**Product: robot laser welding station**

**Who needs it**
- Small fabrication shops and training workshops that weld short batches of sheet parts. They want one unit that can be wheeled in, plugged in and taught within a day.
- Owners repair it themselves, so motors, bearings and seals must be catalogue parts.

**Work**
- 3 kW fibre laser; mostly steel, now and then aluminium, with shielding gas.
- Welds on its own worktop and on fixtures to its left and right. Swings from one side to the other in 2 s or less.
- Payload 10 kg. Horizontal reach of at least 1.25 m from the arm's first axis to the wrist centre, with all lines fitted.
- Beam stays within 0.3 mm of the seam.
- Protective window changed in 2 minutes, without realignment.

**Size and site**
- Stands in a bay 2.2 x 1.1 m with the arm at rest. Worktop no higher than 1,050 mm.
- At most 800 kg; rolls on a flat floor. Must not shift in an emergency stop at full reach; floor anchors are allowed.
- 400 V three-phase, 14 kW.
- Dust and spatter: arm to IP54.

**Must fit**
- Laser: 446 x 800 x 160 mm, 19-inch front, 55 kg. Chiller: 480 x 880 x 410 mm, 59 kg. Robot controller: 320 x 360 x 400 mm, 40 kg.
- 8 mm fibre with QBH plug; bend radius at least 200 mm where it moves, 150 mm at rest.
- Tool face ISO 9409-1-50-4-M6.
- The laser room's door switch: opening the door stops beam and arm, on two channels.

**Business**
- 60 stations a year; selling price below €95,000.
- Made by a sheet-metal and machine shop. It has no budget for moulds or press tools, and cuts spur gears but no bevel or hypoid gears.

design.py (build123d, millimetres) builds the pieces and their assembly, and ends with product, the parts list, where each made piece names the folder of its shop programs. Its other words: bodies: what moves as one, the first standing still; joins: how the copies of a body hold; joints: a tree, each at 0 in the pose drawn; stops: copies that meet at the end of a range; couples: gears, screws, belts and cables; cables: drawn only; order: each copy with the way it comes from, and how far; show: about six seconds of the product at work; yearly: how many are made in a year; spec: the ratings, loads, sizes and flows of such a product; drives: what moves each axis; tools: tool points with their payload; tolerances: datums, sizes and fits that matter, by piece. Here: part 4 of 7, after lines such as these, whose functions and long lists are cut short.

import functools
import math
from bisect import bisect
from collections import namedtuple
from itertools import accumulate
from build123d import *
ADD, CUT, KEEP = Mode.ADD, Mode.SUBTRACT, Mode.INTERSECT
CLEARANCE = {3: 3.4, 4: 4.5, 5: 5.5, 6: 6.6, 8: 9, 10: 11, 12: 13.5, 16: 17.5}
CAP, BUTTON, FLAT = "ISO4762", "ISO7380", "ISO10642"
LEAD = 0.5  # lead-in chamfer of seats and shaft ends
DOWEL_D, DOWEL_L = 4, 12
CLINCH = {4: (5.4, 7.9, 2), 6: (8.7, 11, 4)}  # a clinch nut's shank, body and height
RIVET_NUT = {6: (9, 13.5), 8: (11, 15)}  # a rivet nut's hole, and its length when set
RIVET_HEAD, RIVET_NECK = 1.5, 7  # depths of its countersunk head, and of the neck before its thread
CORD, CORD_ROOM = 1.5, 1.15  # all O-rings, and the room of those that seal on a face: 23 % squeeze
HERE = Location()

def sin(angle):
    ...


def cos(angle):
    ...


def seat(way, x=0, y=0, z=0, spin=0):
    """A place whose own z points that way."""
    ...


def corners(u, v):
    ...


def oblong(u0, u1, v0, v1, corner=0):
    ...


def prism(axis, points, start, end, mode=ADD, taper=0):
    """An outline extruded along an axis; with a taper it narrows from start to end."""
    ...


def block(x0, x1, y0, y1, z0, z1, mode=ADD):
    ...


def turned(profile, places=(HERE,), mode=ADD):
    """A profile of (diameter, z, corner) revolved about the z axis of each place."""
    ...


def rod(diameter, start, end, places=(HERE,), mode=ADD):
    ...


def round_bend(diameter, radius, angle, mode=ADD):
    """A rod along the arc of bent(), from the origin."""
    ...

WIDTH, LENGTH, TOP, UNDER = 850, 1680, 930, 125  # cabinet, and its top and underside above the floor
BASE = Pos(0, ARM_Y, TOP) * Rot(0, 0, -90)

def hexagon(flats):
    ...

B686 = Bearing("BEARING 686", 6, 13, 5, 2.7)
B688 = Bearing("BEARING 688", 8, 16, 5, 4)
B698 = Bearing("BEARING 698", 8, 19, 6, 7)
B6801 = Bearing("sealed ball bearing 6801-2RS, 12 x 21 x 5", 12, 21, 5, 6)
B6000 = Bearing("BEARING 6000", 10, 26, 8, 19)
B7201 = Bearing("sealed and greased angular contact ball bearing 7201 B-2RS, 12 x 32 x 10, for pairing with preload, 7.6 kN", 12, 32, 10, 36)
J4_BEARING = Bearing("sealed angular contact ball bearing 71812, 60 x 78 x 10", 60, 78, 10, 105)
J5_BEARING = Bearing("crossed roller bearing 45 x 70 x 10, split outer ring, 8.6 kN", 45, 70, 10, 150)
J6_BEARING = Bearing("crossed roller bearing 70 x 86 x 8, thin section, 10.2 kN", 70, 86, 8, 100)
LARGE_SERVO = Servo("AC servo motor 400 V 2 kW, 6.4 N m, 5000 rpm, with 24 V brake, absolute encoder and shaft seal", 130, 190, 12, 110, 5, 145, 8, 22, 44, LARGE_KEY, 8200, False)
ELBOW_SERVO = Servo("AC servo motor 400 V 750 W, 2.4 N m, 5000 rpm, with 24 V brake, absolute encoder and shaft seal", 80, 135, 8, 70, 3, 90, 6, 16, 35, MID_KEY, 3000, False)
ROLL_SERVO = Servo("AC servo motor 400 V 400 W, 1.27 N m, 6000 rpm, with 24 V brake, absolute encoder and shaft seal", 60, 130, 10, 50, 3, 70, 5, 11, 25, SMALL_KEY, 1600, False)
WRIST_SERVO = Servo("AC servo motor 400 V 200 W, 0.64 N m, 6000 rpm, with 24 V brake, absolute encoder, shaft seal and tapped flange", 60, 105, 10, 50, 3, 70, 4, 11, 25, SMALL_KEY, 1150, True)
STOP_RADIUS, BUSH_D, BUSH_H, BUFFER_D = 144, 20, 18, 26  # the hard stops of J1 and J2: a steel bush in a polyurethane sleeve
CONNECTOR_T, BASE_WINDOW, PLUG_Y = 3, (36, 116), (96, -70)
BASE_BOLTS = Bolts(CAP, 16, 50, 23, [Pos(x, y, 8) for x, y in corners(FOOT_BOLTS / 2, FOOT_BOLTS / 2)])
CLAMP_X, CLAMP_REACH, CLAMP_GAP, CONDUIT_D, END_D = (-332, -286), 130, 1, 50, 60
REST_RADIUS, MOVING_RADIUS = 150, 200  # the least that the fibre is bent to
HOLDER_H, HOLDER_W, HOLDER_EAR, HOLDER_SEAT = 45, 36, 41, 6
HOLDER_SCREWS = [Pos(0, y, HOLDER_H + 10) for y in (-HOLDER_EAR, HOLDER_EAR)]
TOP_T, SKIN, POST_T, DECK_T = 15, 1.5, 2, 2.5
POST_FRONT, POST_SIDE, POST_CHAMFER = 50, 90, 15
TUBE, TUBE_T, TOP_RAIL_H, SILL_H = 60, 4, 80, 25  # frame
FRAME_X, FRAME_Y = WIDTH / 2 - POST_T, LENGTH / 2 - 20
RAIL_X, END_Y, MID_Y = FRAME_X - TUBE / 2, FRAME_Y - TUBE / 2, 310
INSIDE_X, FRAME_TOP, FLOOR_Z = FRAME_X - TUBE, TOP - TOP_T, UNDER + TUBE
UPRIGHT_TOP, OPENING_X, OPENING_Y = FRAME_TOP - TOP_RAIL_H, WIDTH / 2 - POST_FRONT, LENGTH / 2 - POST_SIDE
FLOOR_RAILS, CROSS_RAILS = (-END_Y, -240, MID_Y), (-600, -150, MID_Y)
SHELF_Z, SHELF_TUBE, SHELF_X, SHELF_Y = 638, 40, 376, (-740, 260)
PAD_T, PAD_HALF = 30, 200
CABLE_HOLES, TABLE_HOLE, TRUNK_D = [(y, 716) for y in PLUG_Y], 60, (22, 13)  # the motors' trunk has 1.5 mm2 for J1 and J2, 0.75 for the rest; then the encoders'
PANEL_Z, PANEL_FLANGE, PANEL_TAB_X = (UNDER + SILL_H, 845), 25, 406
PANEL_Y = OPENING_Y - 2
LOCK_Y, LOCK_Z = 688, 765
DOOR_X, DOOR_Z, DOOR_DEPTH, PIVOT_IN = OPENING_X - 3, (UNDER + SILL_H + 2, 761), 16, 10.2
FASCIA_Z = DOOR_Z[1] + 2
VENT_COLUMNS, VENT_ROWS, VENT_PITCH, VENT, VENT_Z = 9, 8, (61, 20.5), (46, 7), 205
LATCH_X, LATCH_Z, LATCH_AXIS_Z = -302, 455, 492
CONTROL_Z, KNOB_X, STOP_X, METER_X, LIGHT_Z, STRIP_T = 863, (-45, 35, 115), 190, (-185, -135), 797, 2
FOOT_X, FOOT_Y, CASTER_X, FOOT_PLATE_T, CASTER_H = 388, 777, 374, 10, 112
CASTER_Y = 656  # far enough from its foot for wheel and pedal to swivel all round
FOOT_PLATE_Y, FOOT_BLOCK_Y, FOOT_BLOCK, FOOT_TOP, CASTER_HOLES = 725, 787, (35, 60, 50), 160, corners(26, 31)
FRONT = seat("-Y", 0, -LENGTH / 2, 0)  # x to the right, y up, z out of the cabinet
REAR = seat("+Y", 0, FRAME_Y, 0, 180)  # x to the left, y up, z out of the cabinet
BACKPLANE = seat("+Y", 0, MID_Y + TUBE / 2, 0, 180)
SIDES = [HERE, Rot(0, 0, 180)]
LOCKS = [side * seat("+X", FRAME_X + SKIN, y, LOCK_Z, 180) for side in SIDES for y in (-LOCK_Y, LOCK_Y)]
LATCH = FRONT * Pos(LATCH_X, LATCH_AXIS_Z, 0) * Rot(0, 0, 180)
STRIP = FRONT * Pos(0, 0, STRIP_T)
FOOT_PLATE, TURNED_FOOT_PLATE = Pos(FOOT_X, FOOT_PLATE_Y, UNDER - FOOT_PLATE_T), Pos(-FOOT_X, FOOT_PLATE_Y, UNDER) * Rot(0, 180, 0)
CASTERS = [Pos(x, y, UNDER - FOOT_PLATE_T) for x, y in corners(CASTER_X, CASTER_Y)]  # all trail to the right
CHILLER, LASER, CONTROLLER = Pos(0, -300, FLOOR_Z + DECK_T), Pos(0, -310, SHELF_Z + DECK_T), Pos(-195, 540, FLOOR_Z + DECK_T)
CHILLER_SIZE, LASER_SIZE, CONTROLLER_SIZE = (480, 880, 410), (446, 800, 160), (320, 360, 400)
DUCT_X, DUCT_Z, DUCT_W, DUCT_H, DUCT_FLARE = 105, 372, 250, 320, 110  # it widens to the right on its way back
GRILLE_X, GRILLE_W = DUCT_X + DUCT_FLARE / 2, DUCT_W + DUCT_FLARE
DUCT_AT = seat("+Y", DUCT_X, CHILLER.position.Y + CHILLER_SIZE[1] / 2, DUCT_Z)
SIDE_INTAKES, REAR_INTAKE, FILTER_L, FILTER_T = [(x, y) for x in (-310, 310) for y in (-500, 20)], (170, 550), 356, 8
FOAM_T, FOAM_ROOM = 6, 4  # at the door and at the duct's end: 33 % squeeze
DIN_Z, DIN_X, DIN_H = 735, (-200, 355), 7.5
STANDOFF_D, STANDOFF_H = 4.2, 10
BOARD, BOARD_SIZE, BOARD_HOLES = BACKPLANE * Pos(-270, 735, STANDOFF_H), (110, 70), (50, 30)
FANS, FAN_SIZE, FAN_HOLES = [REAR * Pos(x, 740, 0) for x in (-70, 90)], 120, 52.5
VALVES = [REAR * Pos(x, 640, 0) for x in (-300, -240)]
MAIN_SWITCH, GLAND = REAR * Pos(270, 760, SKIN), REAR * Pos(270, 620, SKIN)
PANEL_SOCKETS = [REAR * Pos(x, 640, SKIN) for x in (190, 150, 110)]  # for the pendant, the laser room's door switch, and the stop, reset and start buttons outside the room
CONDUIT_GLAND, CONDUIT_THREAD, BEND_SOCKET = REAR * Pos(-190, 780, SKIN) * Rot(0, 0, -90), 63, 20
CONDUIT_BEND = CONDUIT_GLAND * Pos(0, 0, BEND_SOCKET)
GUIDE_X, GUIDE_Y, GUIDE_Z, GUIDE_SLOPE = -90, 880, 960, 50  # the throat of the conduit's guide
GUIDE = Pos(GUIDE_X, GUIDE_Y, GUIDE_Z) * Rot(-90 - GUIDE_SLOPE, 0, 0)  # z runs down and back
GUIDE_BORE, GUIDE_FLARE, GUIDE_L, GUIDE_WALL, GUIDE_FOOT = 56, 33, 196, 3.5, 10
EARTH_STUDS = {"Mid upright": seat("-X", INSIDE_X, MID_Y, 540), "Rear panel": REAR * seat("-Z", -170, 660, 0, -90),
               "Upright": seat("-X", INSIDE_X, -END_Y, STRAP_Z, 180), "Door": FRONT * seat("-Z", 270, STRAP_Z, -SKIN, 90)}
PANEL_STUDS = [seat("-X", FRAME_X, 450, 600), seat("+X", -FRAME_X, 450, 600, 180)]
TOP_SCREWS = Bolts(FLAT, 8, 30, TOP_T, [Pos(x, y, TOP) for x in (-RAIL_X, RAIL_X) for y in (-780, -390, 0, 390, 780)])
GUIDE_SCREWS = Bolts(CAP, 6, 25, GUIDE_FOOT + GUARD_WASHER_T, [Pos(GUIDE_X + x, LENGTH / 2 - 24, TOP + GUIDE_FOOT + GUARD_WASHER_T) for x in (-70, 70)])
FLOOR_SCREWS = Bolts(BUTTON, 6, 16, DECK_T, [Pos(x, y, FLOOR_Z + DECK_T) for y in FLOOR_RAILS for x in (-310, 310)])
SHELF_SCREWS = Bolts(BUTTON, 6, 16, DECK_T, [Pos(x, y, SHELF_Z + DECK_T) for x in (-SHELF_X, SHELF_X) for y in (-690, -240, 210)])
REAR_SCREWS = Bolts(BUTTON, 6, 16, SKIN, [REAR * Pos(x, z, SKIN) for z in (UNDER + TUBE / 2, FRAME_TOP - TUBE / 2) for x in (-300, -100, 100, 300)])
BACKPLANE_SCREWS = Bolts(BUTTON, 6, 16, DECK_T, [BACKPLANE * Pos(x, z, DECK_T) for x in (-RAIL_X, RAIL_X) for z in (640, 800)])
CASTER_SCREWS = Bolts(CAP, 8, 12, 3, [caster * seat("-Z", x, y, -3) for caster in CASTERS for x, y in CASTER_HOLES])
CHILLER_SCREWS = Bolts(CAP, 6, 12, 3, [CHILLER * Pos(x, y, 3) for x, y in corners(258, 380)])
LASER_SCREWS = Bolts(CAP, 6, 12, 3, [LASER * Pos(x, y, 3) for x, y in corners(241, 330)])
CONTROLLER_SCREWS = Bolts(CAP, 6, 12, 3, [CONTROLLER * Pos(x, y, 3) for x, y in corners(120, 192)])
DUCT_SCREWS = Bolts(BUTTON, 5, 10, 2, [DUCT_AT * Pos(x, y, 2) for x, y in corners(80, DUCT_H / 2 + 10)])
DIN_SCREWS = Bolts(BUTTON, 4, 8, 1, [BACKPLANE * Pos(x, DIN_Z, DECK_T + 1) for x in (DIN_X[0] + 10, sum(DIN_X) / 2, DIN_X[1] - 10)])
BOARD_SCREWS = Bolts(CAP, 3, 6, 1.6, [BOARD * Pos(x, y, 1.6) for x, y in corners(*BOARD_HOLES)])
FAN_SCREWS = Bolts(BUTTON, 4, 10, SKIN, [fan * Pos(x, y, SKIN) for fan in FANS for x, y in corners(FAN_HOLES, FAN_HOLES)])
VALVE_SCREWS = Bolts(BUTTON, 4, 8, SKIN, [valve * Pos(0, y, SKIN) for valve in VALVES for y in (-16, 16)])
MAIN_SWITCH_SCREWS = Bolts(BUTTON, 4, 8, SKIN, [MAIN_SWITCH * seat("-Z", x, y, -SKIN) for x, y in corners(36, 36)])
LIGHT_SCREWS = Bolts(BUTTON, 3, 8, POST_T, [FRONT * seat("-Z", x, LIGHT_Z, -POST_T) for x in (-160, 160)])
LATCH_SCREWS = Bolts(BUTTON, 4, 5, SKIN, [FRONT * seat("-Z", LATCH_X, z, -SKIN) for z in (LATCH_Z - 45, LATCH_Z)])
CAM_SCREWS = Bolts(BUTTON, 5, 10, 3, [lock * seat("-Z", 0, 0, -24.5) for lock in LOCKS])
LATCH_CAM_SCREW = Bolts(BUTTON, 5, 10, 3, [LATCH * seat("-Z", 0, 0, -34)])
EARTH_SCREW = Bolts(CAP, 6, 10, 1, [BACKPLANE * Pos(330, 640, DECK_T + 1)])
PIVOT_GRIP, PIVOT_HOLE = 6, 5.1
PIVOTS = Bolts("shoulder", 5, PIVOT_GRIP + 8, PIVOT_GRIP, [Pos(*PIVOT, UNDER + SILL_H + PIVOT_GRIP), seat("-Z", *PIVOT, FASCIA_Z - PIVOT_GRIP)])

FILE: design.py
def steel_tube(axis, width, height, wall, length):
    for inset, mode in ((0, ADD), (wall, CUT)):
        prism(axis, oblong(inset - width / 2, width / 2 - inset, inset - height / 2, height / 2 - inset, 2 * wall - inset), -length / 2, length / 2, mode)


def riveted(bolts):
    """Where the rivet nuts of these screws sit, on the face of a tube."""
    return [place * Pos(0, 0, -bolts.grip) for place in bolts.seats]


def rivet_holes(bolts, own):
    hole = RIVET_NUT[bolts.size][0]
    turned([(0, 0), (hole + 2 * RIVET_HEAD, 0), (hole, -RIVET_HEAD), (hole, -TUBE_T), (0, -TUBE_T)], [own.inverse() * place for place in riveted(bolts)], CUT)


BOTTOM_RAIL, TOP_RAIL = Pos(RAIL_X, 0, UNDER + TUBE / 2), Pos(RAIL_X, 0, FRAME_TOP - TOP_RAIL_H / 2)
UPRIGHT_Z = (FLOOR_Z + UPRIGHT_TOP) / 2
SHELF_RAIL_L = MID_Y + END_Y - TUBE
SHELF_RAIL = Pos(SHELF_X, (MID_Y - END_Y) / 2, SHELF_Z - SHELF_TUBE / 2)
SILL = Pos(0, -FRAME_Y - 10, UNDER + SILL_H / 2)


def make_bottom_rail():
    with BuildPart() as rail:
        steel_tube("Y", TUBE, TUBE, TUBE_T, 2 * FRAME_Y)
        rod(22, -TUBE / 2, 0, [Pos(FOOT_X - RAIL_X, y) for y in (-FOOT_Y, FOOT_Y)], CUT)
        rod(13, 0, TUBE / 2, [Pos(PANEL_TAB_X - RAIL_X, side * (PANEL_Y - SKIN / 2)) for side in (-1, 1)], CUT)
    return rail.part


def make_top_rail():
    with BuildPart() as rail:
        steel_tube("Y", TUBE, TOP_RAIL_H, TUBE_T, 2 * FRAME_Y)
        rivet_holes(TOP_SCREWS, TOP_RAIL)
    return rail.part


def make_upright():
    with BuildPart() as upright:
        steel_tube("Z", TUBE, TUBE, TUBE_T, UPRIGHT_TOP - FLOOR_Z)
    return upright.part


def make_mid_upright():
    with BuildPart() as upright:
        add(make_upright())
        rivet_holes(BACKPLANE_SCREWS, Pos(RAIL_X, MID_Y, UPRIGHT_Z))
    return upright.part


def make_cross_rail():
    with BuildPart() as rail:
        steel_tube("X", TUBE, TUBE, TUBE_T, 2 * INSIDE_X)
    return rail.part


def make_floor_rail():
    with BuildPart() as rail:
        add(make_cross_rail())
        rivet_holes(FLOOR_SCREWS, Pos(0, MID_Y, UNDER + TUBE / 2))
    return rail.part


def make_rear_rail():
    with BuildPart() as rail:
        add(make_cross_rail())
        rivet_holes(REAR_SCREWS, Pos(0, END_Y, UNDER + TUBE / 2))
    return rail.part


def make_shelf_rail():
    with BuildPart() as rail:
        steel_tube("Y", SHELF_TUBE, SHELF_TUBE, 3, SHELF_RAIL_L)
        rivet_holes(SHELF_SCREWS, SHELF_RAIL)
    return rail.part


def make_sill():
    with BuildPart() as sill:
        block(-OPENING_X, OPENING_X, -10, 10, -SILL_H / 2, SILL_H / 2)
        PIVOTS.tap(SILL)
    return sill.part


POST_Z = (UNDER + FRAME_TOP) / 2


def make_corner_post():
    """Its origin is the cabinet's corner; turned over, it serves the other hand."""
    inset = POST_T * math.tan(math.radians(22.5))
    with BuildPart() as post:
        prism("Z", [(-POST_FRONT, 0), (-POST_CHAMFER, 0, 2 * POST_T), (0, POST_CHAMFER, 2 * POST_T), (0, POST_SIDE), (-POST_T, POST_SIDE), (-POST_T, POST_CHAMFER + inset, POST_T), (-POST_CHAMFER - inset, POST_T, POST_T), (-POST_FRONT, POST_T)], UNDER - POST_Z, FRAME_TOP - POST_Z)
    return post.part


def make_table_bush(inside, outside):
    with BuildPart() as bush:
        turned([(inside, 0, 1), (outside, 0, -1), (outside, TOP_T), (TABLE_HOLE + 8, TOP_T), (TABLE_HOLE + 8, TOP_T + 3), (inside, TOP_T + 3, 2)])
    return bush.part


TABLE, PAD = Pos(0, 0, FRAME_TOP), Pos(0, 0, FRAME_TOP - PAD_T)


def make_table_top():
    with BuildPart() as top:
        prism("Z", oblong(-WIDTH / 2, WIDTH / 2, -LENGTH / 2, LENGTH / 2, -POST_CHAMFER), 0, TOP_T)
        rod(TABLE_HOLE, 0, TOP_T, [Pos(*spot) for spot in CABLE_HOLES], CUT)
        TOP_SCREWS.clear(TABLE)
        BASE_BOLTS.clear(BASE.inverse() * TABLE)
        GUIDE_SCREWS.tap(TABLE, through=TOP_T)
    return top.part


def trumpet(length, flare, wall, mode, place=HERE):
    """Flared at both ends by one arc, on which the conduit's middle has the fibre's moving radius."""
    radius = MOVING_RADIUS - CONDUIT_D / 2 - wall
    apex = GUIDE_BORE + 2 * wall - 2 * radius * (1 / cos(flare) - 1)
    mouth = apex + length * sin(flare) / cos(flare)
    turned([(0, -length / 2), (mouth, -length / 2), (apex, 0, radius), (mouth, length / 2), (0, length / 2)], place, mode)


def make_conduit_guide():
    """The conduit slides through it over the table's rear edge, from whichever side J1 draws it"""
    front, edge = LENGTH / 2 - 46, LENGTH / 2
    with BuildPart() as stand:
        prism("Z", oblong(GUIDE_X - 82, GUIDE_X + 82, front, edge, 6), TOP, TOP + GUIDE_FOOT)
        prism("X", [(front, TOP), (edge, TOP), (GUIDE_Y, GUIDE_Z), (front, GUIDE_Z + 50)], GUIDE_X - 8, GUIDE_X + 8)
        GUIDE_SCREWS.clear()
    with BuildPart() as guide:
        add(stand.part.moved(GUIDE.inverse()))
        trumpet(GUIDE_L, GUIDE_FLARE, GUIDE_WALL, ADD)
        trumpet(GUIDE_L, GUIDE_FLARE, 0, CUT)
    return guide.part


def make_conduit_bend():
    """A rigid sweep that turns the conduit down behind the rear panel; the gland screws into it from inside"""
    with BuildPart() as bend:
        round_bend(CONDUIT_THREAD, MOVING_RADIUS, 90)
        round_bend(GUIDE_BORE, MOVING_RADIUS, 90, CUT)
        turned([(CONDUIT_THREAD, -BEND_SOCKET), (76, -BEND_SOCKET), (76, 0, 3), (GUIDE_BORE, 0), (GUIDE_BORE, -6), (CONDUIT_THREAD, -6)])
    return bend.part


def make_arm_pad():
    """Welded between two cross rails under the arm"""
    with BuildPart() as pad:
        block(-PAD_HALF, PAD_HALF, MID_Y + TUBE / 2, END_Y - TUBE / 2, 0, PAD_T)
        prism("Z", oblong(min(PLUG_Y) - 32, max(PLUG_Y) + 32, CABLE_HOLES[0][1] - 32, LENGTH / 2, 30), 0, PAD_T, CUT)  # for the cables
        BASE_BOLTS.tap(BASE.inverse() * PAD, through=PAD_T)
    return pad.part


def make_foot_plate():
    """The foot's end points to +y, and +x is outward; turned over, it serves the other hand."""
    with BuildPart() as plate:
        end = LENGTH / 2 - FOOT_PLATE_Y
        prism("Z", [(-52, -end, 4), (37, -end, 4), (37, end, -POST_CHAMFER), (-52, end, 4)], 0, FOOT_PLATE_T)
        rod(22, 0, FOOT_PLATE_T, Pos(0, FOOT_Y - FOOT_PLATE_Y), CUT)
        rod(8, 0, FOOT_PLATE_T, [Pos(CASTER_X - FOOT_X + x, CASTER_Y - FOOT_PLATE_Y + y) for x, y in CASTER_HOLES], CUT)
    return plate.part


def make_foot_block():
    """Welded into the rail's end, under the upright"""
    w, d, h = FOOT_BLOCK
    with BuildPart() as plug:
        block(-w / 2, w / 2, -d / 2, d / 2, -h / 2, h / 2)
        rod(20, -h / 2, h / 2, Pos(0, FOOT_Y - FOOT_BLOCK_Y), CUT)
    return plug.part


def make_levelling_foot():
    """An anchor through each base holds the station against an emergency stop at full reach, and locks the foot's thread."""
    with BuildPart() as foot:
        turned([(0, 0), (80, 0, 2), (80, 16, 4), (30, 20), (20, 20), (20, FOOT_TOP, -2), (0, FOOT_TOP)])
        prism("Z", hexagon(27), 19, 34)
        rod(11, 0, 20, Pos(0, 28), CUT)
    return foot.part


CASTER_WHEEL, CASTER_TRAIL = 75, 42
CASTER_AXLE = seat("+Y", CASTER_TRAIL, 0, CASTER_WHEEL / 2 - CASTER_H)


def make_caster_plate():
    with BuildPart() as plate:
        prism("Z", oblong(-34, 34, -39, 39, 6), 0, -3)
        rod(52, -9, -3)
        rod(9, -3, 0, [Pos(x, y) for x, y in CASTER_HOLES], CUT)
    return plate.part


def make_caster_fork():
    """With its brake pedal."""
    axle = CASTER_WHEEL / 2 - CASTER_H
    with BuildPart() as fork:
        rod(52, -16, -9)
        prism("Y", [(-26, -16), (36, -16), (34, -40), (CASTER_TRAIL + 12, axle - 4, 8), (CASTER_TRAIL - 6, axle - 16, 10), (-26, -58, 24)], -18, 18)
        block(-23, 60, -15, 15, -CASTER_H, -20, CUT)
        prism("Y", [(32, -16), (68, -22), (97, -14), (98, -17), (68, -25), (32, -19)], -12, 12)
        rod(8, -19, 19, CASTER_AXLE)
    return fork.part


def make_caster_wheel():
    with BuildPart() as wheel:
        turned([(8.2, -14.8), (20, -14.8), (20, -9), (52, -9), (54, -13), (CASTER_WHEEL, -13, 6), (CASTER_WHEEL, 13, 6), (54, 13), (52, 9), (20, 9), (20, 14.8), (8.2, 14.8)])
    return wheel.part


KEEPER = (60, 30, 3)


def make_keeper():
    """What a lock's cam turns behind; it is welded on along y = 0"""
    with BuildPart() as keeper:
        prism("Z", [(-KEEPER[0] / 2, 0), (KEEPER[0] / 2, 0), (KEEPER[0] / 2, KEEPER[1], 6), (-KEEPER[0] / 2, KEEPER[1], 6)], 0, KEEPER[2])
    return keeper.part


def flange(axis, edge, start, end, depth, thickness):
    """A bend and its flange on a sheet whose outer face is z = 0: along axis, with its outside at edge, down to -depth."""
    side, outer = math.copysign(1, edge), 2 * thickness
    foot = edge - side * (outer + 0.5)
    prism(axis, [(foot, 0), (edge, 0, outer), (edge, -depth), (edge - side * thickness, -depth), (edge - side * thickness, -thickness, thickness), (foot, -thickness)], start, end)


def middle(span):
    return (span[0] + span[1]) / 2


def half(span):
    return (span[1] - span[0]) / 2


FASCIA = FRONT * Pos(0, middle((FASCIA_Z, FRAME_TOP)), 0)
DOOR = FRONT * Pos(0, middle(DOOR_Z), 0)
SIDE_PANEL = seat("+X", FRAME_X + SKIN, 0, 0, 90)  # x along the cabinet, y up
SHELF = seat("-Z", 0, middle(SHELF_Y), SHELF_Z)
FLOOR = Pos(0, 0, FLOOR_Z)


def control_holes(own, meter):
    rod(22.3, -10, 10, [own.inverse() * FRONT * Pos(x, CONTROL_Z) for x in (*KNOB_X, STOP_X)], CUT)
    for x in METER_X:
        add(prism("Z", oblong(-meter / 2, meter / 2, -13, 13), -10, 10, Mode.PRIVATE).moved(own.inverse() * FRONT * Pos(x, CONTROL_Z)), mode=CUT)


def make_fascia():
    high = half((FASCIA_Z, FRAME_TOP))
    with BuildPart() as fascia:
        block(-OPENING_X, OPENING_X, 2 * POST_T - high, high - 2 * POST_T, -POST_T, 0)
        for edge in (-high, high):
            flange("X", edge, -OPENING_X, OPENING_X, LENGTH / 2 - FRAME_Y, POST_T)
        control_holes(FASCIA, 41)
        LIGHT_SCREWS.clear(FASCIA)
        rod(6.6, -POST_T, 0, FASCIA.inverse() * FRONT * Pos(0, LIGHT_Z), CUT)
        rod(PIVOT_HOLE, -POST_T, 0, FASCIA.inverse() * PIVOTS.seats[1] * Pos(0, 0, -PIVOT_GRIP), CUT)
    return fascia.part


def make_control_strip():
    with BuildPart() as strip:
        prism("Z", oblong(-225, 225, CONTROL_Z - 36, CONTROL_Z + 24, 6), 0, STRIP_T)
        control_holes(FRONT, 42.6)
    return strip.part


def make_door():
    high, bend = half(DOOR_Z), 2 * SKIN
    with BuildPart() as door:
        block(bend - DOOR_X, DOOR_X - bend, bend - high, high - bend, -SKIN, 0)
        for side in (-1, 1):
            flange("X", side * high, bend + 0.5 - DOOR_X, DOOR_X - bend - 0.5, DOOR_DEPTH, SKIN)
            flange("Y", side * DOOR_X, bend + 0.5 - high, high - bend - 0.5, DOOR_DEPTH - 4 * (side > 0), SKIN)  # shorter where it swings past the frame
        with BuildSketch():
            with Locations((0, VENT_Z + (VENT_ROWS - 1) / 2 * VENT_PITCH[1] - middle(DOOR_Z))):
                with GridLocations(*VENT_PITCH, VENT_COLUMNS, VENT_ROWS):
                    SlotOverall(*VENT)
        extrude(amount=-SKIN, mode=CUT)
        rod(13, -SKIN, 0, DOOR.inverse() * LATCH, CUT)
        LATCH_SCREWS.clear(DOOR)
        rod(6.3, -PIVOT_GRIP, 0, PIVOTS.within(DOOR), CUT)
    return door.part


def make_side_panel():
    """Two tabs stand in the bottom rail, and two locks hold the top."""
    bend, tab = 2 * SKIN, FRAME_X + SKIN - PANEL_TAB_X
    with BuildPart() as panel:
        block(bend - PANEL_Y, PANEL_Y - bend, *PANEL_Z, -SKIN, 0)
        for side in (-1, 1):
            flange("Y", side * PANEL_Y, FLOOR_Z, UPRIGHT_TOP - 15, PANEL_FLANGE + SKIN, SKIN)
            block(side * PANEL_Y, side * (PANEL_Y - SKIN), FLOOR_Z - 10, FLOOR_Z, -tab - 6, -tab + 6)
        rod(19.2, -SKIN, 0, [Pos(y, LOCK_Z) for y in (-LOCK_Y, LOCK_Y)], CUT)
    return panel.part


def make_rear_panel():
    """With the exhaust's slots, the fans' grilles and the inlets"""
    with BuildPart() as panel:
        prism("Z", oblong(2 - OPENING_X, OPENING_X - 2, UNDER + 10, FRAME_TOP - 5, 4), 0, SKIN)
        with BuildSketch():
            with Locations((-GRILLE_X, DUCT_Z)):  # 0.079 m2, all inside the duct's seal
                with GridLocations(88, 14, 4, 22):
                    SlotOverall(84, 11)
            with Locations([tuple((REAR.inverse() * fan).position)[:2] for fan in FANS]):
                with GridLocations(46, 12, 2, 8):
                    SlotOverall(42, VENT[1])
        extrude(amount=SKIN, mode=CUT)
        for place, diameter in ((GLAND, 32.3), (CONDUIT_GLAND, CONDUIT_THREAD + 0.3), *((valve, 12) for valve in VALVES), *((socket, 19.2) for socket in PANEL_SOCKETS)):
            rod(diameter, -5, 5, REAR.inverse() * place, CUT)
        add(prism("Z", oblong(-30.5, 30.5, -30.5, 30.5), -5, 5, Mode.PRIVATE).moved(REAR.inverse() * MAIN_SWITCH), mode=CUT)
        for bolts in (REAR_SCREWS, FAN_SCREWS, VALVE_SCREWS, MAIN_SWITCH_SCREWS):
            bolts.clear(REAR)
    return panel.part


def clinched(*joints):
    """Where the nuts of these screws sit, behind the sheet."""
    return [place * seat("-Z", 0, 0, -bolts.grip - DECK_T) for bolts in joints for place in bolts.seats]


def make_floor():
    """The door's vents pass a sixth of the cooling air; the rest comes in through these slots"""
    with BuildPart() as floor:
        prism("Z", oblong(2 - INSIDE_X, INSIDE_X - 2, 4 - FRAME_Y, FRAME_Y - 4, 4), 0, DECK_T)
        with BuildSketch():
            with Locations(SIDE_INTAKES, [(REAR_INTAKE[0] + x, REAR_INTAKE[1]) for x in (-120, -40, 40, 120)]):
                with GridLocations(0, 16, 1, 22):
                    SlotOverall(70, 11)
        extrude(amount=DECK_T, mode=CUT)
        FLOOR_SCREWS.clear(FLOOR)
        rod(CLINCH[6][0], -DECK_T, 0, [FLOOR.inverse() * place for place in clinched(CHILLER_SCREWS, CONTROLLER_SCREWS)], CUT)
    return floor.part


def make_filter(width, length):
    """A washable mat in a magnetic frame"""
    with BuildPart() as mat:
        prism("Z", oblong(-width / 2, width / 2, -length / 2, length / 2, 4), 0, FILTER_T)
    return mat.part


def make_shelf():
    reach, deep = SHELF_X + SHELF_TUBE / 2 - 1, half(SHELF_Y)
    with BuildPart() as shelf:
        block(-reach, reach, 2 * DECK_T - deep, deep - 2 * DECK_T, -DECK_T, 0)
        for side in (-1, 1):
            flange("X", side * deep, -reach, reach, 22, DECK_T)
        SHELF_SCREWS.clear(SHELF)
        rod(CLINCH[6][0], -DECK_T, 0, [SHELF.inverse() * place for place in clinched(LASER_SCREWS)], CUT)
    return shelf.part


def make_backplane():
    """The electrical plate"""
    with BuildPart() as plate:
        prism("Z", oblong(-RAIL_X - 15, RAIL_X + 15, 620, 820, 4), 0, DECK_T)
        BACKPLANE_SCREWS.clear(BACKPLANE)
        for bolts in (DIN_SCREWS, EARTH_SCREW):
            rod(CLINCH[bolts.size][0], -DECK_T, 0, [BACKPLANE.inverse() * place for place in clinched(bolts)], CUT)
        rod(STANDOFF_D, -20, 0, BOARD_SCREWS.within(BACKPLANE), CUT)
    return plate.part


def make_process_board():
    """Switches the two gas valves and the light bar for the controller"""
    with BuildPart() as board:
        prism("Z", oblong(-BOARD_SIZE[0] / 2, BOARD_SIZE[0] / 2, -BOARD_SIZE[1] / 2, BOARD_SIZE[1] / 2), 0, 1.6)
        rod(3.2, 0, 1.6, [Pos(x, y) for x, y in corners(*BOARD_HOLES)], CUT)
    return board.part


def ears(bolts, own, size):
    """Mounting ears under a unit's screws."""
    for place in bolts.within(own):
        x, y = place.position.X, place.position.Y
        block(x - 12 - 12 * (x > size[0] / 2), x + 12 + 12 * (x < -size[0] / 2), y - 12 - 12 * (y > size[1] / 2), y + 12 + 12 * (y < -size[1] / 2), 0, 3)
    bolts.clear(own)


def rack_front(size, height):
    """A 19 inch front, 482.6 wide, with two handles."""
    y = -size[1] / 2
    block(-241.3, 241.3, y, y + 3, 0, height)
    for x in (-205, 205):
        prism("X", [(y, height / 2 - 50), (y - 24, height / 2 - 50, 8), (y - 24, height / 2 + 50, 8), (y, height / 2 + 50)], x - 5, x + 5)
        block(x - 6, x + 6, y - 15, y, height / 2 - 40, height / 2 + 40, CUT)


CHILLER_PORTS = [seat("+Y", x, CHILLER_SIZE[1] / 2, z) for x, z in ((-200, 380), (-160, 380), (-120, 380), (-90, 380), (-200, 60), (-55, 380))]  # laser loop, optics loop, mains, alarm
LASER_PORTS = [seat("+Y", x, LASER_SIZE[1] / 2, z) for x, z in ((-200, 50), (-160, 50), (0, 90), (120, 60), (180, 60), (-70, 60), (60, 60))]  # water, fibre, control, mains, chiller's alarm, two-channel interlock
CONTROLLER_PORTS = [Pos(x, y, CONTROLLER_SIZE[2]) for x, y in ((120, 150), (60, 150), (-110, 40), (-50, 40), (10, 40), (70, 40), (-20, 120))]  # motors, encoders, mains, safety, process, head, pendant
PORT_L = 22


def make_chiller():
    w, d, h = CHILLER_SIZE
    with BuildPart() as chiller:
        prism("Y", oblong(-w / 2, w / 2, 0, h, 4), -d / 2, d / 2)
        rack_front(CHILLER_SIZE, h)
        for k in range(9):  # the condenser's intake
            block(-170, 170, -d / 2, -d / 2 + 6, 24 + 22 * k, 36 + 22 * k, CUT)
        block(-60, 60, -d / 2 - 4, -d / 2, 310, 370)  # its controller
        rod(44, 0, 12, seat("-Y", -130, -d / 2, 340))  # the filler
        add(prism("Z", duct_section(-2), 0, -6, Mode.PRIVATE).moved(CHILLER.inverse() * DUCT_AT), mode=CUT)  # the fans' outlet
        DUCT_SCREWS.tap(CHILLER)
        rod(22, 0, PORT_L, CHILLER_PORTS)
        ears(CHILLER_SCREWS, CHILLER, CHILLER_SIZE)
    return chiller.part


def make_laser():
    w, d, h = LASER_SIZE
    with BuildPart() as laser:
        prism("Y", oblong(-w / 2, w / 2, 0, h, 3), -d / 2, d / 2)
        rack_front(LASER_SIZE, h)
        rod(20, 0, 8, [seat("-Y", x, -d / 2, h / 2) for x in (60, 100, 140)])  # key, start and lamp
        rod(24, 0, PORT_L, LASER_PORTS)
        ears(LASER_SCREWS, LASER, LASER_SIZE)
    return laser.part


def make_controller():
    w, d, h = CONTROLLER_SIZE
    with BuildPart() as controller:
        prism("Z", oblong(-w / 2, w / 2, -d / 2, d / 2, 5), 0, h)
        for k in range(8):
            block(-120, 120, d / 2 - 4, d / 2, 50 + 20 * k, 60 + 20 * k, CUT)
        rod(50, 0, 14, seat("+Y", 90, d / 2, 320))  # its isolator
        rod(30, 0, PORT_L, CONTROLLER_PORTS)
        ears(CONTROLLER_SCREWS, CONTROLLER, CONTROLLER_SIZE)
    return controller.part


def duct_section(beyond=0, flare=0):
    return oblong(-DUCT_W / 2 - beyond, DUCT_W / 2 + flare + beyond, -DUCT_H / 2 - beyond, DUCT_H / 2 + beyond)


def make_duct():
    length = FRAME_Y - FOAM_ROOM - DUCT_AT.position.Y
    with BuildPart() as duct:
        prism("Z", oblong(-DUCT_W / 2 - 8, DUCT_W / 2 + 8, -DUCT_H / 2 - 18, DUCT_H / 2 + 18), 0, DUCT_SCREWS.grip)
        prism("Z", duct_section(11, DUCT_FLARE), length - 1, length)
        for wall, mode in ((0, ADD), (1, CUT)):
            side, end = DUCT_W / 2 - wall, DUCT_W / 2 + DUCT_FLARE - wall
            prism("Y", [(-side, 0), (side, 0), (side, 20), (end, length - 20), (end, length), (-side, length)], wall - DUCT_H / 2, DUCT_H / 2 - wall, mode)
        DUCT_SCREWS.clear(DUCT_AT)
    return duct.part


def make_duct_seal():
    with BuildPart() as seal:
        for beyond, mode in ((10, ADD), (0, CUT)):
            prism("Z", oblong(-GRILLE_W / 2 - beyond, GRILLE_W / 2 + beyond, -DUCT_H / 2 - beyond, DUCT_H / 2 + beyond), 0, FOAM_T, mode)
    return seal.part


def make_din_rail():
    """Top-hat rail, EN 60715 TH35 x 7.5."""
    side = [(12.5, 1), (12.5, DIN_H), (17.5, DIN_H), (17.5, DIN_H - 1), (13.5, DIN_H - 1), (13.5, 0)]
    with BuildPart() as rail:
        prism("X", side + [(-y, z) for y, z in side[::-1]], *DIN_X)
        DIN_SCREWS.clear(BACKPLANE * Pos(0, DIN_Z, DECK_T))
    return rail.part


# Switchgear on the rail: where, and width, height and depth
SWITCHGEAR = {"Main breaker": ([300], (72, 84, 70)), "Branch breaker": ([232, 176, 120], (54, 84, 70)), "Contactor": ([60, 12], (45, 78, 86)), "Safety relay": ([-35], (45, 100, 110)), "Power supply": ([-91], (63, 125, 112)), "Control breaker": ([-133], (18, 84, 70)), "Terminal block": ([-168], (48, 56, 42))}


def make_switchgear(size):
    w, h, d = size
    with BuildPart() as unit:
        half_side = [(17.5, 0), (17.5, -1), (16.9, -1), (17.5, -3), (h / 2, -3), (h / 2, 0.7 * d), (22, 0.7 * d), (22, d)]
        prism("X", half_side + [(-y, z) for y, z in half_side[::-1]], -w / 2, w / 2)
        poles = max(1, round(w / 18))
        rod(5, 0.7 * d - 5, 0.7 * d, [Pos((k - (poles - 1) / 2) * w / poles, side * (h / 4 + 11)) for k in range(poles) for side in (-1, 1)], CUT)
        block(-w / 2 + 4, w / 2 - 4, -4, 4, d, d + 5)
    return unit.part


def make_earth_lug():
    with BuildPart() as lug:
        rod(13, -1, 0)
        block(0, 22, -3, 3, -1, 0)
        block(12, 24, -3, 3, -1, 5)
        rod(CLEARANCE[6], -1, 0, mode=CUT)
    return lug.part


STUD_FLANGE, STUD_L = 1, 11


def make_earth_stud():
    with BuildPart() as stud:
        turned([(0, 0), (12, 0), (12, STUD_FLANGE), (6, STUD_FLANGE), (6, STUD_L, -LEAD), (0, STUD_L)])
    return stud.part


def make_flange_nut():
    with BuildPart() as nut:
        turned([(0, 0), (14.2, 0), (14.2, 1.1), (10, 2.2), (0, 2.2)])
        prism("Z", hexagon(10), 0, 6)
        rod(6, 0, 6, mode=CUT)
    return nut.part


SOCKET_TAIL = 14


def make_panel_socket():
    with BuildPart() as socket:
        turned([(0, -SOCKET_TAIL), (19, -SOCKET_TAIL), (19, 0), (23, 0), (23, 2), (20, 2), (20, 8), (16, 8), (16, 1), (0, 1)])
    return socket.part


def make_fan():
    with BuildPart() as fan:
        prism("Z", oblong(-FAN_SIZE / 2, FAN_SIZE / 2, -FAN_SIZE / 2, FAN_SIZE / 2, 6), 0, -38)
        rod(FAN_SIZE - 5, -38, 0, mode=CUT)
        rod(46, -38, -4)
        for k in range(4):
            add(Solid.make_box(40, 5, 3).moved(Rot(0, 0, 45 + 90 * k) * Pos(20, -2.5, -38)))
        for k in range(7):
            add(Solid.make_box(36, 30, 1.5).moved(Rot(0, 0, k * 360 / 7) * Pos(17, 0, -18) * Rot(40, 0, 0) * Pos(0, -15, 0)))
        rod(4, -12, 0, [Pos(x, y) for x, y in corners(FAN_HOLES, FAN_HOLES)], CUT)
    return fan.part


def make_gas_valve():
    """A solenoid valve with its regulator; the inlet passes through the rear panel."""
    with BuildPart() as valve:
        block(-14, 14, -22, 22, -34, 0)
        rod(28, 22, 60, seat("+Y", 0, 0, -17))
        rod(11, -46, 14)
        rod(4, -10, 0, [Pos(0, y) for y in (-16, 16)], CUT)
    return valve.part


PANEL_T = STRIP_T + POST_T
SWITCH_TAIL = 45


def make_selector():
    """A 22 mm metal selector switch"""
    with BuildPart() as switch:
        turned([(0, -SWITCH_TAIL), (20, -SWITCH_TAIL), (20, -16), (22, -16), (22, 0), (29, 0), (29, 5, 1), (26, 5), (25, 22, 2), (0, 22)])
        block(-1, 1, 3, 13, 21, 22, CUT)
    return switch.part


def make_stop_body():
    with BuildPart() as stop:
        turned([(0, -SWITCH_TAIL), (20, -SWITCH_TAIL), (20, -16), (22, -16), (22, 0), (30, 0), (30, 12, 1), (16.2, 12), (16.2, 10), (19, 10), (19, 2), (0, 2)])
    return stop.part


def make_stop_head():
    with BuildPart() as head:
        turned([(0, 7), (18.8, 7), (18.8, 10), (16, 10), (16, 19), (38, 19, 1), (38, 33, 6), (0, 35)])
    return head.part


def make_main_switch():
    with BuildPart() as switch:
        prism("Z", oblong(-44, 44, -44, 44, 6), 0, 8)
        block(-30, 30, -30, 30, -70, 0)
        block(-6, 6, -26, 26, 8, 17)
        MAIN_SWITCH_SCREWS.tap(MAIN_SWITCH, through=8)
    return switch.part


SUPPLY_D = 20  # five cores of 6 mm2


def make_gland(size, cable):
    flats = size + 6
    with BuildPart() as gland:
        turned([(0, -12), (size, -12), (size, 0), (flats, 0), (flats, 14, 4), (0, 14)])
        prism("Z", hexagon(flats), 0, 5)
        rod(cable, -12, 14, mode=CUT)
    return gland.part


def make_meter():
    with BuildPart() as meter:
        prism("Z", oblong(-22.5, 22.5, -15, 15, 1), 0, 2)
        block(-18, 18, -10, 10, 1.5, 2, CUT)
        block(-20.3, 20.3, -12.8, 12.8, -24, 0)
        prism("Y", [(-20, -PANEL_T), (-21.1, -PANEL_T), (-20, -12), (20, -12), (21.1, -PANEL_T), (20, -PANEL_T)], -5, 5)  # its catches
    return meter.part


def make_light_bar():
    with BuildPart() as bar:
        prism("X", [(-7, 0), (7, 0), (7, 8, 2), (-7, 8, 2)], -175, 175)
        rod(3, 0, 7, [Pos(x, 0) for x in (-160, 160)], CUT)
    return bar.part


def make_lock_barrel():
    with BuildPart() as lock:
        turned([(0, -21.5), (19, -21.5), (19, 0), (28, 0), (26, 4, 1), (16, 4), (16, 1), (9, 1), (9, 4), (0, 4)])
        block(-4, 4, -4, 4, -24.5, -21.5)
        rod(5, -24.5, -14, mode=CUT)
    return lock.part


def make_cam(reach):
    """Both edges of its tongue are ramps of 20 degrees, which draw the door onto its foam"""
    with BuildPart() as cam:
        prism("Z", oblong(-10, reach, -10, 10, 8), -3, 0)
        for side in (-1, 1):
            prism("X", [(3 * side, 0), (10 * side, 0), (10 * side, -2.5)], 14, reach, CUT)
        block(-4.05, 4.05, -4.05, 4.05, -3, 0, CUT)
    return cam.part


def make_latch_plate():
    with BuildPart() as plate:
        prism("Z", oblong(-15, 15, LATCH_AXIS_Z - LATCH_Z - 60, LATCH_AXIS_Z - LATCH_Z + 60, 2), 0, 4)
        rod(12.1, 0, 4, mode=CUT)
        rod(4, 0, 4, [Pos(0, LATCH_AXIS_Z - z) for z in (LATCH_Z - 45, LATCH_Z)], CUT)
    return plate.part


def make_latch_handle():
    with BuildPart() as handle:
        prism("Z", oblong(-12, 12, -18, 72, 2), 4.2, 10)
        turned([(0, -31), (12, -31), (12, 4.2), (0, 4.2)])
        block(-4, 4, -4, 4, -34, -31)
        rod(5, -34, -22, mode=CUT)
    return handle.part


def make_door_seal():
    with BuildPart() as seal:
        block(-5, 5, -270, 270, 0, FOAM_T)
    return seal.part


# ---------------------------------------------------------------- what goes where, in the order of assembly
# The door's pivots and every screw of the arm and head are set in medium thread locker, the plugs and fittings in thread sealant, and the faces of gear rooms and hatches in flange sealant.
# The arm's cap screws are class 12.9; on the upper arm's hubs, which are A356-T6, M10 is tightened to 49 N m and M8 to 25.
# "glue" on a keyed or flatted gear is retaining compound. The shims of hypoids and mitres are chosen for the contact pattern and 0.01 to 0.02 of backlash; then the gear rooms are filled.

COPIES = {}  # piece: [(copy, body, place)]
FASTENED = []  # (copy, body, place, other piece, join)
AXES = {sign + axis: [float(f"{sign}{int(axis == a)}") for a in "XYZ"] for sign in "+-" for axis in "XYZ"}


def point(frame, *spot):
    return [round(v, 3) for v in (frame * Pos(*spot)).position]


def heading(frame, way):
    return [round(v, 6) for v in (frame * Pos(*(AXES[way] if isinstance(way, str) else way))).position - frame.position]


def approach(frame, way, travel):
    """Along one of the frame's axes, or by a path of moves."""
    return {"from": heading(frame, way), "travel": travel} if isinstance(way, str) else {"path": [heading(frame, move) for move in way]}


def copy_of(piece, body, place, **joins):
    known = COPIES.setdefault(piece, [])
    known.append((f"{piece}-{len(known) + 1}", body, place))
    FASTENED.extend((*known[-1], other, kind) for kind, others in joins.items() for other in others.split(", "))
    return known[-1][0]


def named(piece, body):
    return next(name for name, own, _ in COPIES[piece] if own == body)

def fit(piece, body, places, way="+Z", travel=60, **joins):
    """Copies of a piece that come from one of their own axes. A join goes to the nearest copy of the piece that it names."""
    steps = {}
    for place in [places] if isinstance(places, Location) else places:
        move = approach(place, way, travel)
        steps.setdefault(str([round(v, 3) + 0 for leg in move.get("path") or [move["from"]] for v in leg]), {"put": [], **move})["put"].append(copy_of(piece, body, place, **joins))
    return list(steps.values())


def together(frame, way, travel, *names):
    return [{"put": list(names), **approach(frame, way, travel)}]


def group(name, frame, way, travel, *steps):
    return [{"group": name, "steps": sum(steps, [])}, {"put": ["@" + name], **approach(frame, way, travel)}]


def screw_name(kind, size, length):
    return f"{ {CAP: 'Screw', BUTTON: 'Button screw', FLAT: 'Flat screw'}[kind]} M{size}x{length}"


SCREWS = {}


def screw(bolts, body, frame=HERE, travel=0, then=()):
    """Where a screw has no straight way in, then lists its further moves outward, along the link's axes."""
    name, travel = screw_name(*bolts[:3]), travel or bolts.length + 10
    SCREWS[name] = {"bought": f"{bolts.kind} M{bolts.size}x{bolts.length}", "finish": "blackened steel" if bolts.kind == CAP else "zinc steel"}
    steps = fit(name, body, [frame * place for place in bolts.seats], "+Z", travel)
    return [{"put": step["put"], "path": [[v * travel for v in step["from"]], *(heading(frame, move) for move in then)]} for step in steps] if then else steps


BEARINGS = {"Bearing 686": B686, "Bearing 688": B688, "Bearing 698": B698, "Bearing 6801": B6801, "Bearing 6000": B6000, "Bearing 7201": B7201, "Roll bearing": J4_BEARING, "Bend bearing": J5_BEARING, "Flange bearing": J6_BEARING}


def bearing(name, place, way, travel, housing, shaft):
    """Housing and shaft: the body that carries each ring, and the piece that it is pressed in or on, if any."""
    rings = [copy_of(f"{name} {ring}", body, place, **({"press": mate} if mate else {})) for ring, (body, mate) in (("outer", housing), ("inner", shaft))]
    return together(place, way, travel, *rings)


SERVOS = {"Large servo": LARGE_SERVO, "Elbow servo": ELBOW_SERVO, "Roll servo": ROLL_SERVO, "Wrist servo": WRIST_SERVO}


def servo(name, body, place, rotor, turned_to, travel=80):
    fixed = [copy_of(f"{name} {part}", body, place) for part in ("stator", "brake", "encoder")]
    return together(place, "-Z", travel, *fixed, copy_of(f"{name} rotor", rotor, turned_to))


def along_x(frame, x, axis, spin=0):
    return frame * seat("+X", x, *axis, spin)


def holder(body, place, bolts, frame):
    """A conduit holder's saddle, with the sleeve and washer that take its screw's load."""
    saddle = fit("Holder saddle", body, frame * place) + fit("Holder sleeve", body, frame * place)
    return saddle + fit("Washer M8", body, frame * place * Pos(0, 0, HOLDER_SEAT)) + screw(bolts, body, frame, 80)


def holder_cap(body, place):
    return fit("Holder cap", body, place) + fit("Tapping screw", body, [place * spot for spot in HOLDER_SCREWS], travel=40)


def buffer(body, bolt, frame):
    foot = frame * bolt.seats[0] * Pos(0, 0, -BUSH_H)
    return fit("Stop bush", body, foot, travel=30) + fit("Buffer sleeve", body, foot, travel=30, press="Stop bush") + screw(bolt, body, frame)


def dowels(pins, body, frame, piece):
    return fit("Dowel 4x12", body, [frame * place * Pos(0, 0, -DOWEL_L / 2) for place in pins.seats], travel=20, press=piece)


def plugs(body, frame, *places):
    return fit("Set screw M6x6", body, [frame * place for place in places], travel=20)


def rivet_nuts(bolts, tube):
    """Set from outside, so that they fold behind the wall; "crimp" is the nearest word"""
    return fit(f"Rivet nut M{bolts.size}", "frame", riveted(bolts), travel=20, crimp=tube)


def earth_point(piece, body, place):
    """A stud, welded on before the coat and masked, with its lug and nut."""
    lug = place * Pos(0, 0, STUD_FLANGE + 1)
    return fit("Earth stud", body, place, travel=15, weld=piece) + fit("Earth lug", body, lug, travel=15) + fit("Flange nut", body, lug, travel=15)


def o_ring(inside, seat_at, depth):
    """On the floor of a seat, behind a part of that depth."""
    return fit(f"O-ring {inside}", "tool", seat_at * Pos(0, 0, -depth - CORD_ROOM / 2), travel=depth + 10)


def both(place):
    return [side * place for side in SIDES]


CORNER_POSTS = [turn * Pos(WIDTH / 2, -LENGTH / 2, 0) for turn in (HERE, Rot(0, 0, 180), Rot(0, 180, 0), Rot(180, 0, 0))]
LOW_Z, HIGH_Z = UNDER + TUBE / 2, FRAME_TOP - TUBE / 2
PANEL_KEEPERS = [side * seat("+X", FRAME_X + SKIN - 21.5, y, UPRIGHT_TOP, -90) for side in SIDES for y in (-LOCK_Y, LOCK_Y)]
DOOR_KEEPER = FRONT * Pos(-INSIDE_X, LATCH_AXIS_Z, -31) * Rot(0, 0, -90)
DIN_TOP = BACKPLANE * Pos(0, DIN_Z, DECK_T + DIN_H)
STOP_BUTTON = STRIP * Pos(STOP_X, CONTROL_Z)
CONTROLS = [STRIP * Pos(x, CONTROL_Z) for x in KNOB_X]

FRAME_STEPS = [
    fit("Bottom rail", "frame", both(BOTTOM_RAIL), travel=80),
    fit("Foot block", "frame", [end * Pos(x, FOOT_BLOCK_Y, FLOOR_Z - TUBE_T - 0.1 - FOOT_BLOCK[2] / 2) for end in SIDES for x in (-FOOT_X, FOOT_X)], "+Y", 60, weld="Bottom rail"),
    fit("Floor rail", "frame", [Pos(0, y, LOW_Z) for y in FLOOR_RAILS], travel=80),
    fit("Rear rail", "frame", Pos(0, END_Y, LOW_Z), travel=80),
    *(fit("Foot plate", "frame", both(place), way, 20, weld="Bottom rail") for place, way in ((FOOT_PLATE, "-Z"), (TURNED_FOOT_PLATE, "+Z"))),
    fit("Sill", "frame", SILL, "-Y", 30, weld="Floor rail"),
    fit("Upright", "frame", [place for y in (-END_Y, END_Y) for place in both(Pos(RAIL_X, y, UPRIGHT_Z))], travel=20, weld="Bottom rail, Top rail"),
    fit("Mid upright", "frame", [Pos(x, MID_Y, UPRIGHT_Z) for x in (RAIL_X, -RAIL_X)], travel=20, weld="Bottom rail, Top rail"),
    fit("Shelf rail", "frame", [SHELF_RAIL, Pos(-2 * SHELF_X, 0) * SHELF_RAIL], travel=260, weld="Upright, Mid upright"),
    fit("Top rail", "frame", both(TOP_RAIL), travel=20),
    fit("Cross rail", "frame", [Pos(0, y, HIGH_Z) for y in CROSS_RAILS], travel=80),
    fit("Rear rail", "frame", Pos(0, END_Y, HIGH_Z), travel=80),
    fit("Arm pad", "frame", PAD, travel=50),
    fit("Keeper", "frame", PANEL_KEEPERS, travel=60, weld="Top rail"),
    fit("Keeper", "frame", DOOR_KEEPER, travel=60, weld="Upright"),
    fit("Corner post", "frame", [Pos(0, 0, POST_Z) * post for post in CORNER_POSTS], "-Y", 120, weld="Upright"),
    group("fascia", FASCIA, "+Z", 40, fit("Fascia", "frame", FASCIA), fit("Weld nut M5", "frame", PIVOTS.seats[1] * seat("-Z", 0, 0, -PIVOT_GRIP - POST_T), travel=15, weld="Fascia")),
    *(earth_point(tube, "frame", EARTH_STUDS[tube]) for tube in ("Mid upright", "Upright")),
    *(rivet_nuts(bolts, tube) for bolts, tube in ((TOP_SCREWS, "Top rail"), (FLOOR_SCREWS, "Floor rail"), (SHELF_SCREWS, "Shelf rail"), (REAR_SCREWS, "Rear rail"), (BACKPLANE_SCREWS, "Mid upright"))),
]

CABINET_STEPS = [
    fit("Levelling foot", "frame", [Pos(x, y) for x, y in corners(FOOT_X, FOOT_Y)], "-Z", 70),
    *(together(place, "-Z", 30, copy_of("Caster plate", "frame", place), copy_of("Caster fork", f"caster {k}", place), copy_of("Caster wheel", f"wheel {k}", place * CASTER_AXLE)) for k, place in enumerate(CASTERS, 1)),
    screw(CASTER_SCREWS, "frame"),
    group("floor", HERE, [(0, 0, 8), (0, 1700, 0)], 0, fit("Floor", "frame", FLOOR), fit("Clinch nut M6", "frame", clinched(CHILLER_SCREWS, CONTROLLER_SCREWS), travel=10, press="Floor")), screw(FLOOR_SCREWS, "frame"),
    fit("Chiller", "frame", CHILLER, [(0, 0, 8), (0, -1050, 0)]), screw(CHILLER_SCREWS, "frame"),
    fit("Controller", "frame", CONTROLLER, "+Y", 540), screw(CONTROLLER_SCREWS, "frame", travel=450, then=[(0, 520, 0)]),
    fit("Duct", "frame", DUCT_AT, travel=720), screw(DUCT_SCREWS, "frame"),
    *(fit("Floor filter", "frame", seat("-Z", x, y, FLOOR_Z), [(0, 0, 20), (-x / 5, 0, 0), (0, 0, 100)], magnet="Floor") for x, y in SIDE_INTAKES),
    fit("Rear filter", "frame", seat("-Z", *REAR_INTAKE, FLOOR_Z), travel=120, magnet="Floor"),
    group("shelf", HERE, [(0, 0, 8), (850, 0, 0)], 0, fit("Shelf", "frame", SHELF), fit("Clinch nut M6", "frame", clinched(LASER_SCREWS), travel=10, press="Shelf")), screw(SHELF_SCREWS, "frame"),
    fit("Laser", "frame", LASER, [(0, 0, 4), (720, 0, 0)]), screw(LASER_SCREWS, "frame"),
    group("backplane", HERE, [(0, 6, 0), (860, 0, 0)], 0, fit("Backplane", "frame", BACKPLANE),
          *(fit(f"Clinch nut M{bolts.size}", "frame", clinched(bolts), travel=10, press="Backplane") for bolts in (DIN_SCREWS, EARTH_SCREW)),
          fit("Standoff", "frame", [BOARD * Pos(x, y, -STANDOFF_H) for x, y in corners(*BOARD_HOLES)], "-Z", 15, press="Backplane")),
    screw(BACKPLANE_SCREWS, "frame"),
    fit("DIN rail", "frame", DIN_TOP * Pos(0, 0, -DIN_H), travel=520), screw(DIN_SCREWS, "frame"),
    *(fit(name, "frame", DIN_TOP * Pos(x, 0), travel=520, snap="DIN rail") for name, (spots, _) in SWITCHGEAR.items() for x in spots),
    fit("Earth lug", "frame", EARTH_SCREW.seats, travel=500), screw(EARTH_SCREW, "frame"),
    fit("Process board", "frame", BOARD, travel=500), screw(BOARD_SCREWS, "frame"),
    fit("Control strip", "frame", FRONT, travel=20),
    fit("Selector", "frame", CONTROLS),
    together(STOP_BUTTON, "+Z", 60, copy_of("Stop button body", "frame", STOP_BUTTON), copy_of("Stop button head", "stop button", STOP_BUTTON)),
    fit("Switch nut", "frame", [place * seat("-Z", 0, 0, -PANEL_T) for place in (*CONTROLS, STOP_BUTTON)], [(0, 0, 50), (0, -80, 0)]),
    fit("Meter", "frame", [STRIP * Pos(x, CONTROL_Z) for x in METER_X], snap="Fascia"),
    fit("Light bar", "frame", FRONT * Pos(0, LIGHT_Z), travel=20), screw(LIGHT_SCREWS, "frame", travel=30, then=[(0, 0, -100), (0, -80, 0)]),
    fit("Door seal", "frame", FRONT * Pos(-DOOR_X - 1, middle(DOOR_Z), FRAME_Y - LENGTH / 2), [(0, 0, 5), (20, 0, 0), (0, 0, 30)], glue="Upright"),
    fit("Pivot washer", "frame", PIVOTS.seats[0] * Pos(0, 0, -PIVOT_GRIP), travel=10),
    group("door", DOOR, "+Z", 80,
          fit("Door", "door", DOOR), earth_point("Door", "door", EARTH_STUDS["Door"]),
          fit("Door filter", "door", FRONT * seat("-Z", 0, VENT_Z + (VENT_ROWS - 1) / 2 * VENT_PITCH[1], -SKIN), travel=30, magnet="Door"),
          together(LATCH, "+Z", 50, copy_of("Latch plate", "door", LATCH), copy_of("Latch handle", "latch", LATCH)), screw(LATCH_SCREWS, "door")),
    *(fit("Pivot screw", "frame", place, [(0, 0, 60), (-40, 0, 0), (0, 110 * side, 0), (200, 0, 0)]) for place, side in zip(PIVOTS.seats, (1, -1))),
    fit("Latch cam", "latch", LATCH * Pos(0, 0, -31), "-Z", 15), screw(LATCH_CAM_SCREW, "latch"),
    *(group(f"side panel {k}", SIDES[k - 1] * SIDE_PANEL, [(0, 11, 0), (0, 0, 60)], 0,
            fit("Side panel", "frame", SIDES[k - 1] * SIDE_PANEL), earth_point("Side panel", "frame", PANEL_STUDS[k - 1]),
            fit("Lock barrel", "frame", LOCKS[2 * k - 2:2 * k], travel=40),
            fit("Lock nut", "frame", [lock * seat("-Z", 0, 0, -SKIN) for lock in LOCKS[2 * k - 2:2 * k]], travel=40)) for k in (1, 2)),
    fit("Lock cam", "frame", [lock * Pos(0, 0, -21.5) for lock in LOCKS], [(0, 0, -70), (220, 0, 0)]), screw(CAM_SCREWS, "frame", travel=60, then=[(0, 0, 220)]),
    group("rear panel", REAR, "+Z", 100,
          fit("Rear panel", "frame", REAR), earth_point("Rear panel", "frame", EARTH_STUDS["Rear panel"]),
          fit("Duct seal", "frame", REAR * seat("-Z", -GRILLE_X, DUCT_Z), travel=10, glue="Rear panel"),
          fit("Panel socket", "frame", PANEL_SOCKETS, travel=30), fit("Lock nut", "frame", [socket * seat("-Z", 0, 0, -SKIN) for socket in PANEL_SOCKETS], travel=30),
          fit("Fan", "frame", FANS, "-Z", 20), screw(FAN_SCREWS, "frame"),
          fit("Gas valve", "frame", VALVES, "-Z", 30), screw(VALVE_SCREWS, "frame"),
          fit("Main switch", "frame", MAIN_SWITCH, travel=90), screw(MAIN_SWITCH_SCREWS, "frame", travel=90),
          fit("Conduit bend", "frame", CONDUIT_BEND, travel=30), fit("Conduit bush", "frame", CONDUIT_GLAND * seat("-Z", 0, 0, -SKIN), travel=30),
          fit("Gland", "frame", GLAND, travel=30), fit("Gland nut", "frame", GLAND * seat("-Z", 0, 0, -SKIN), travel=30)),
    screw(REAR_SCREWS, "frame"),
    fit("Table top", "frame", TABLE, travel=20), screw(TOP_SCREWS, "frame"),
    *(fit(name, "frame", TABLE * Pos(*spot), travel=25, press="Table top") for name, spot in zip(("Power grommet", "Table grommet"), CABLE_HOLES)),
]
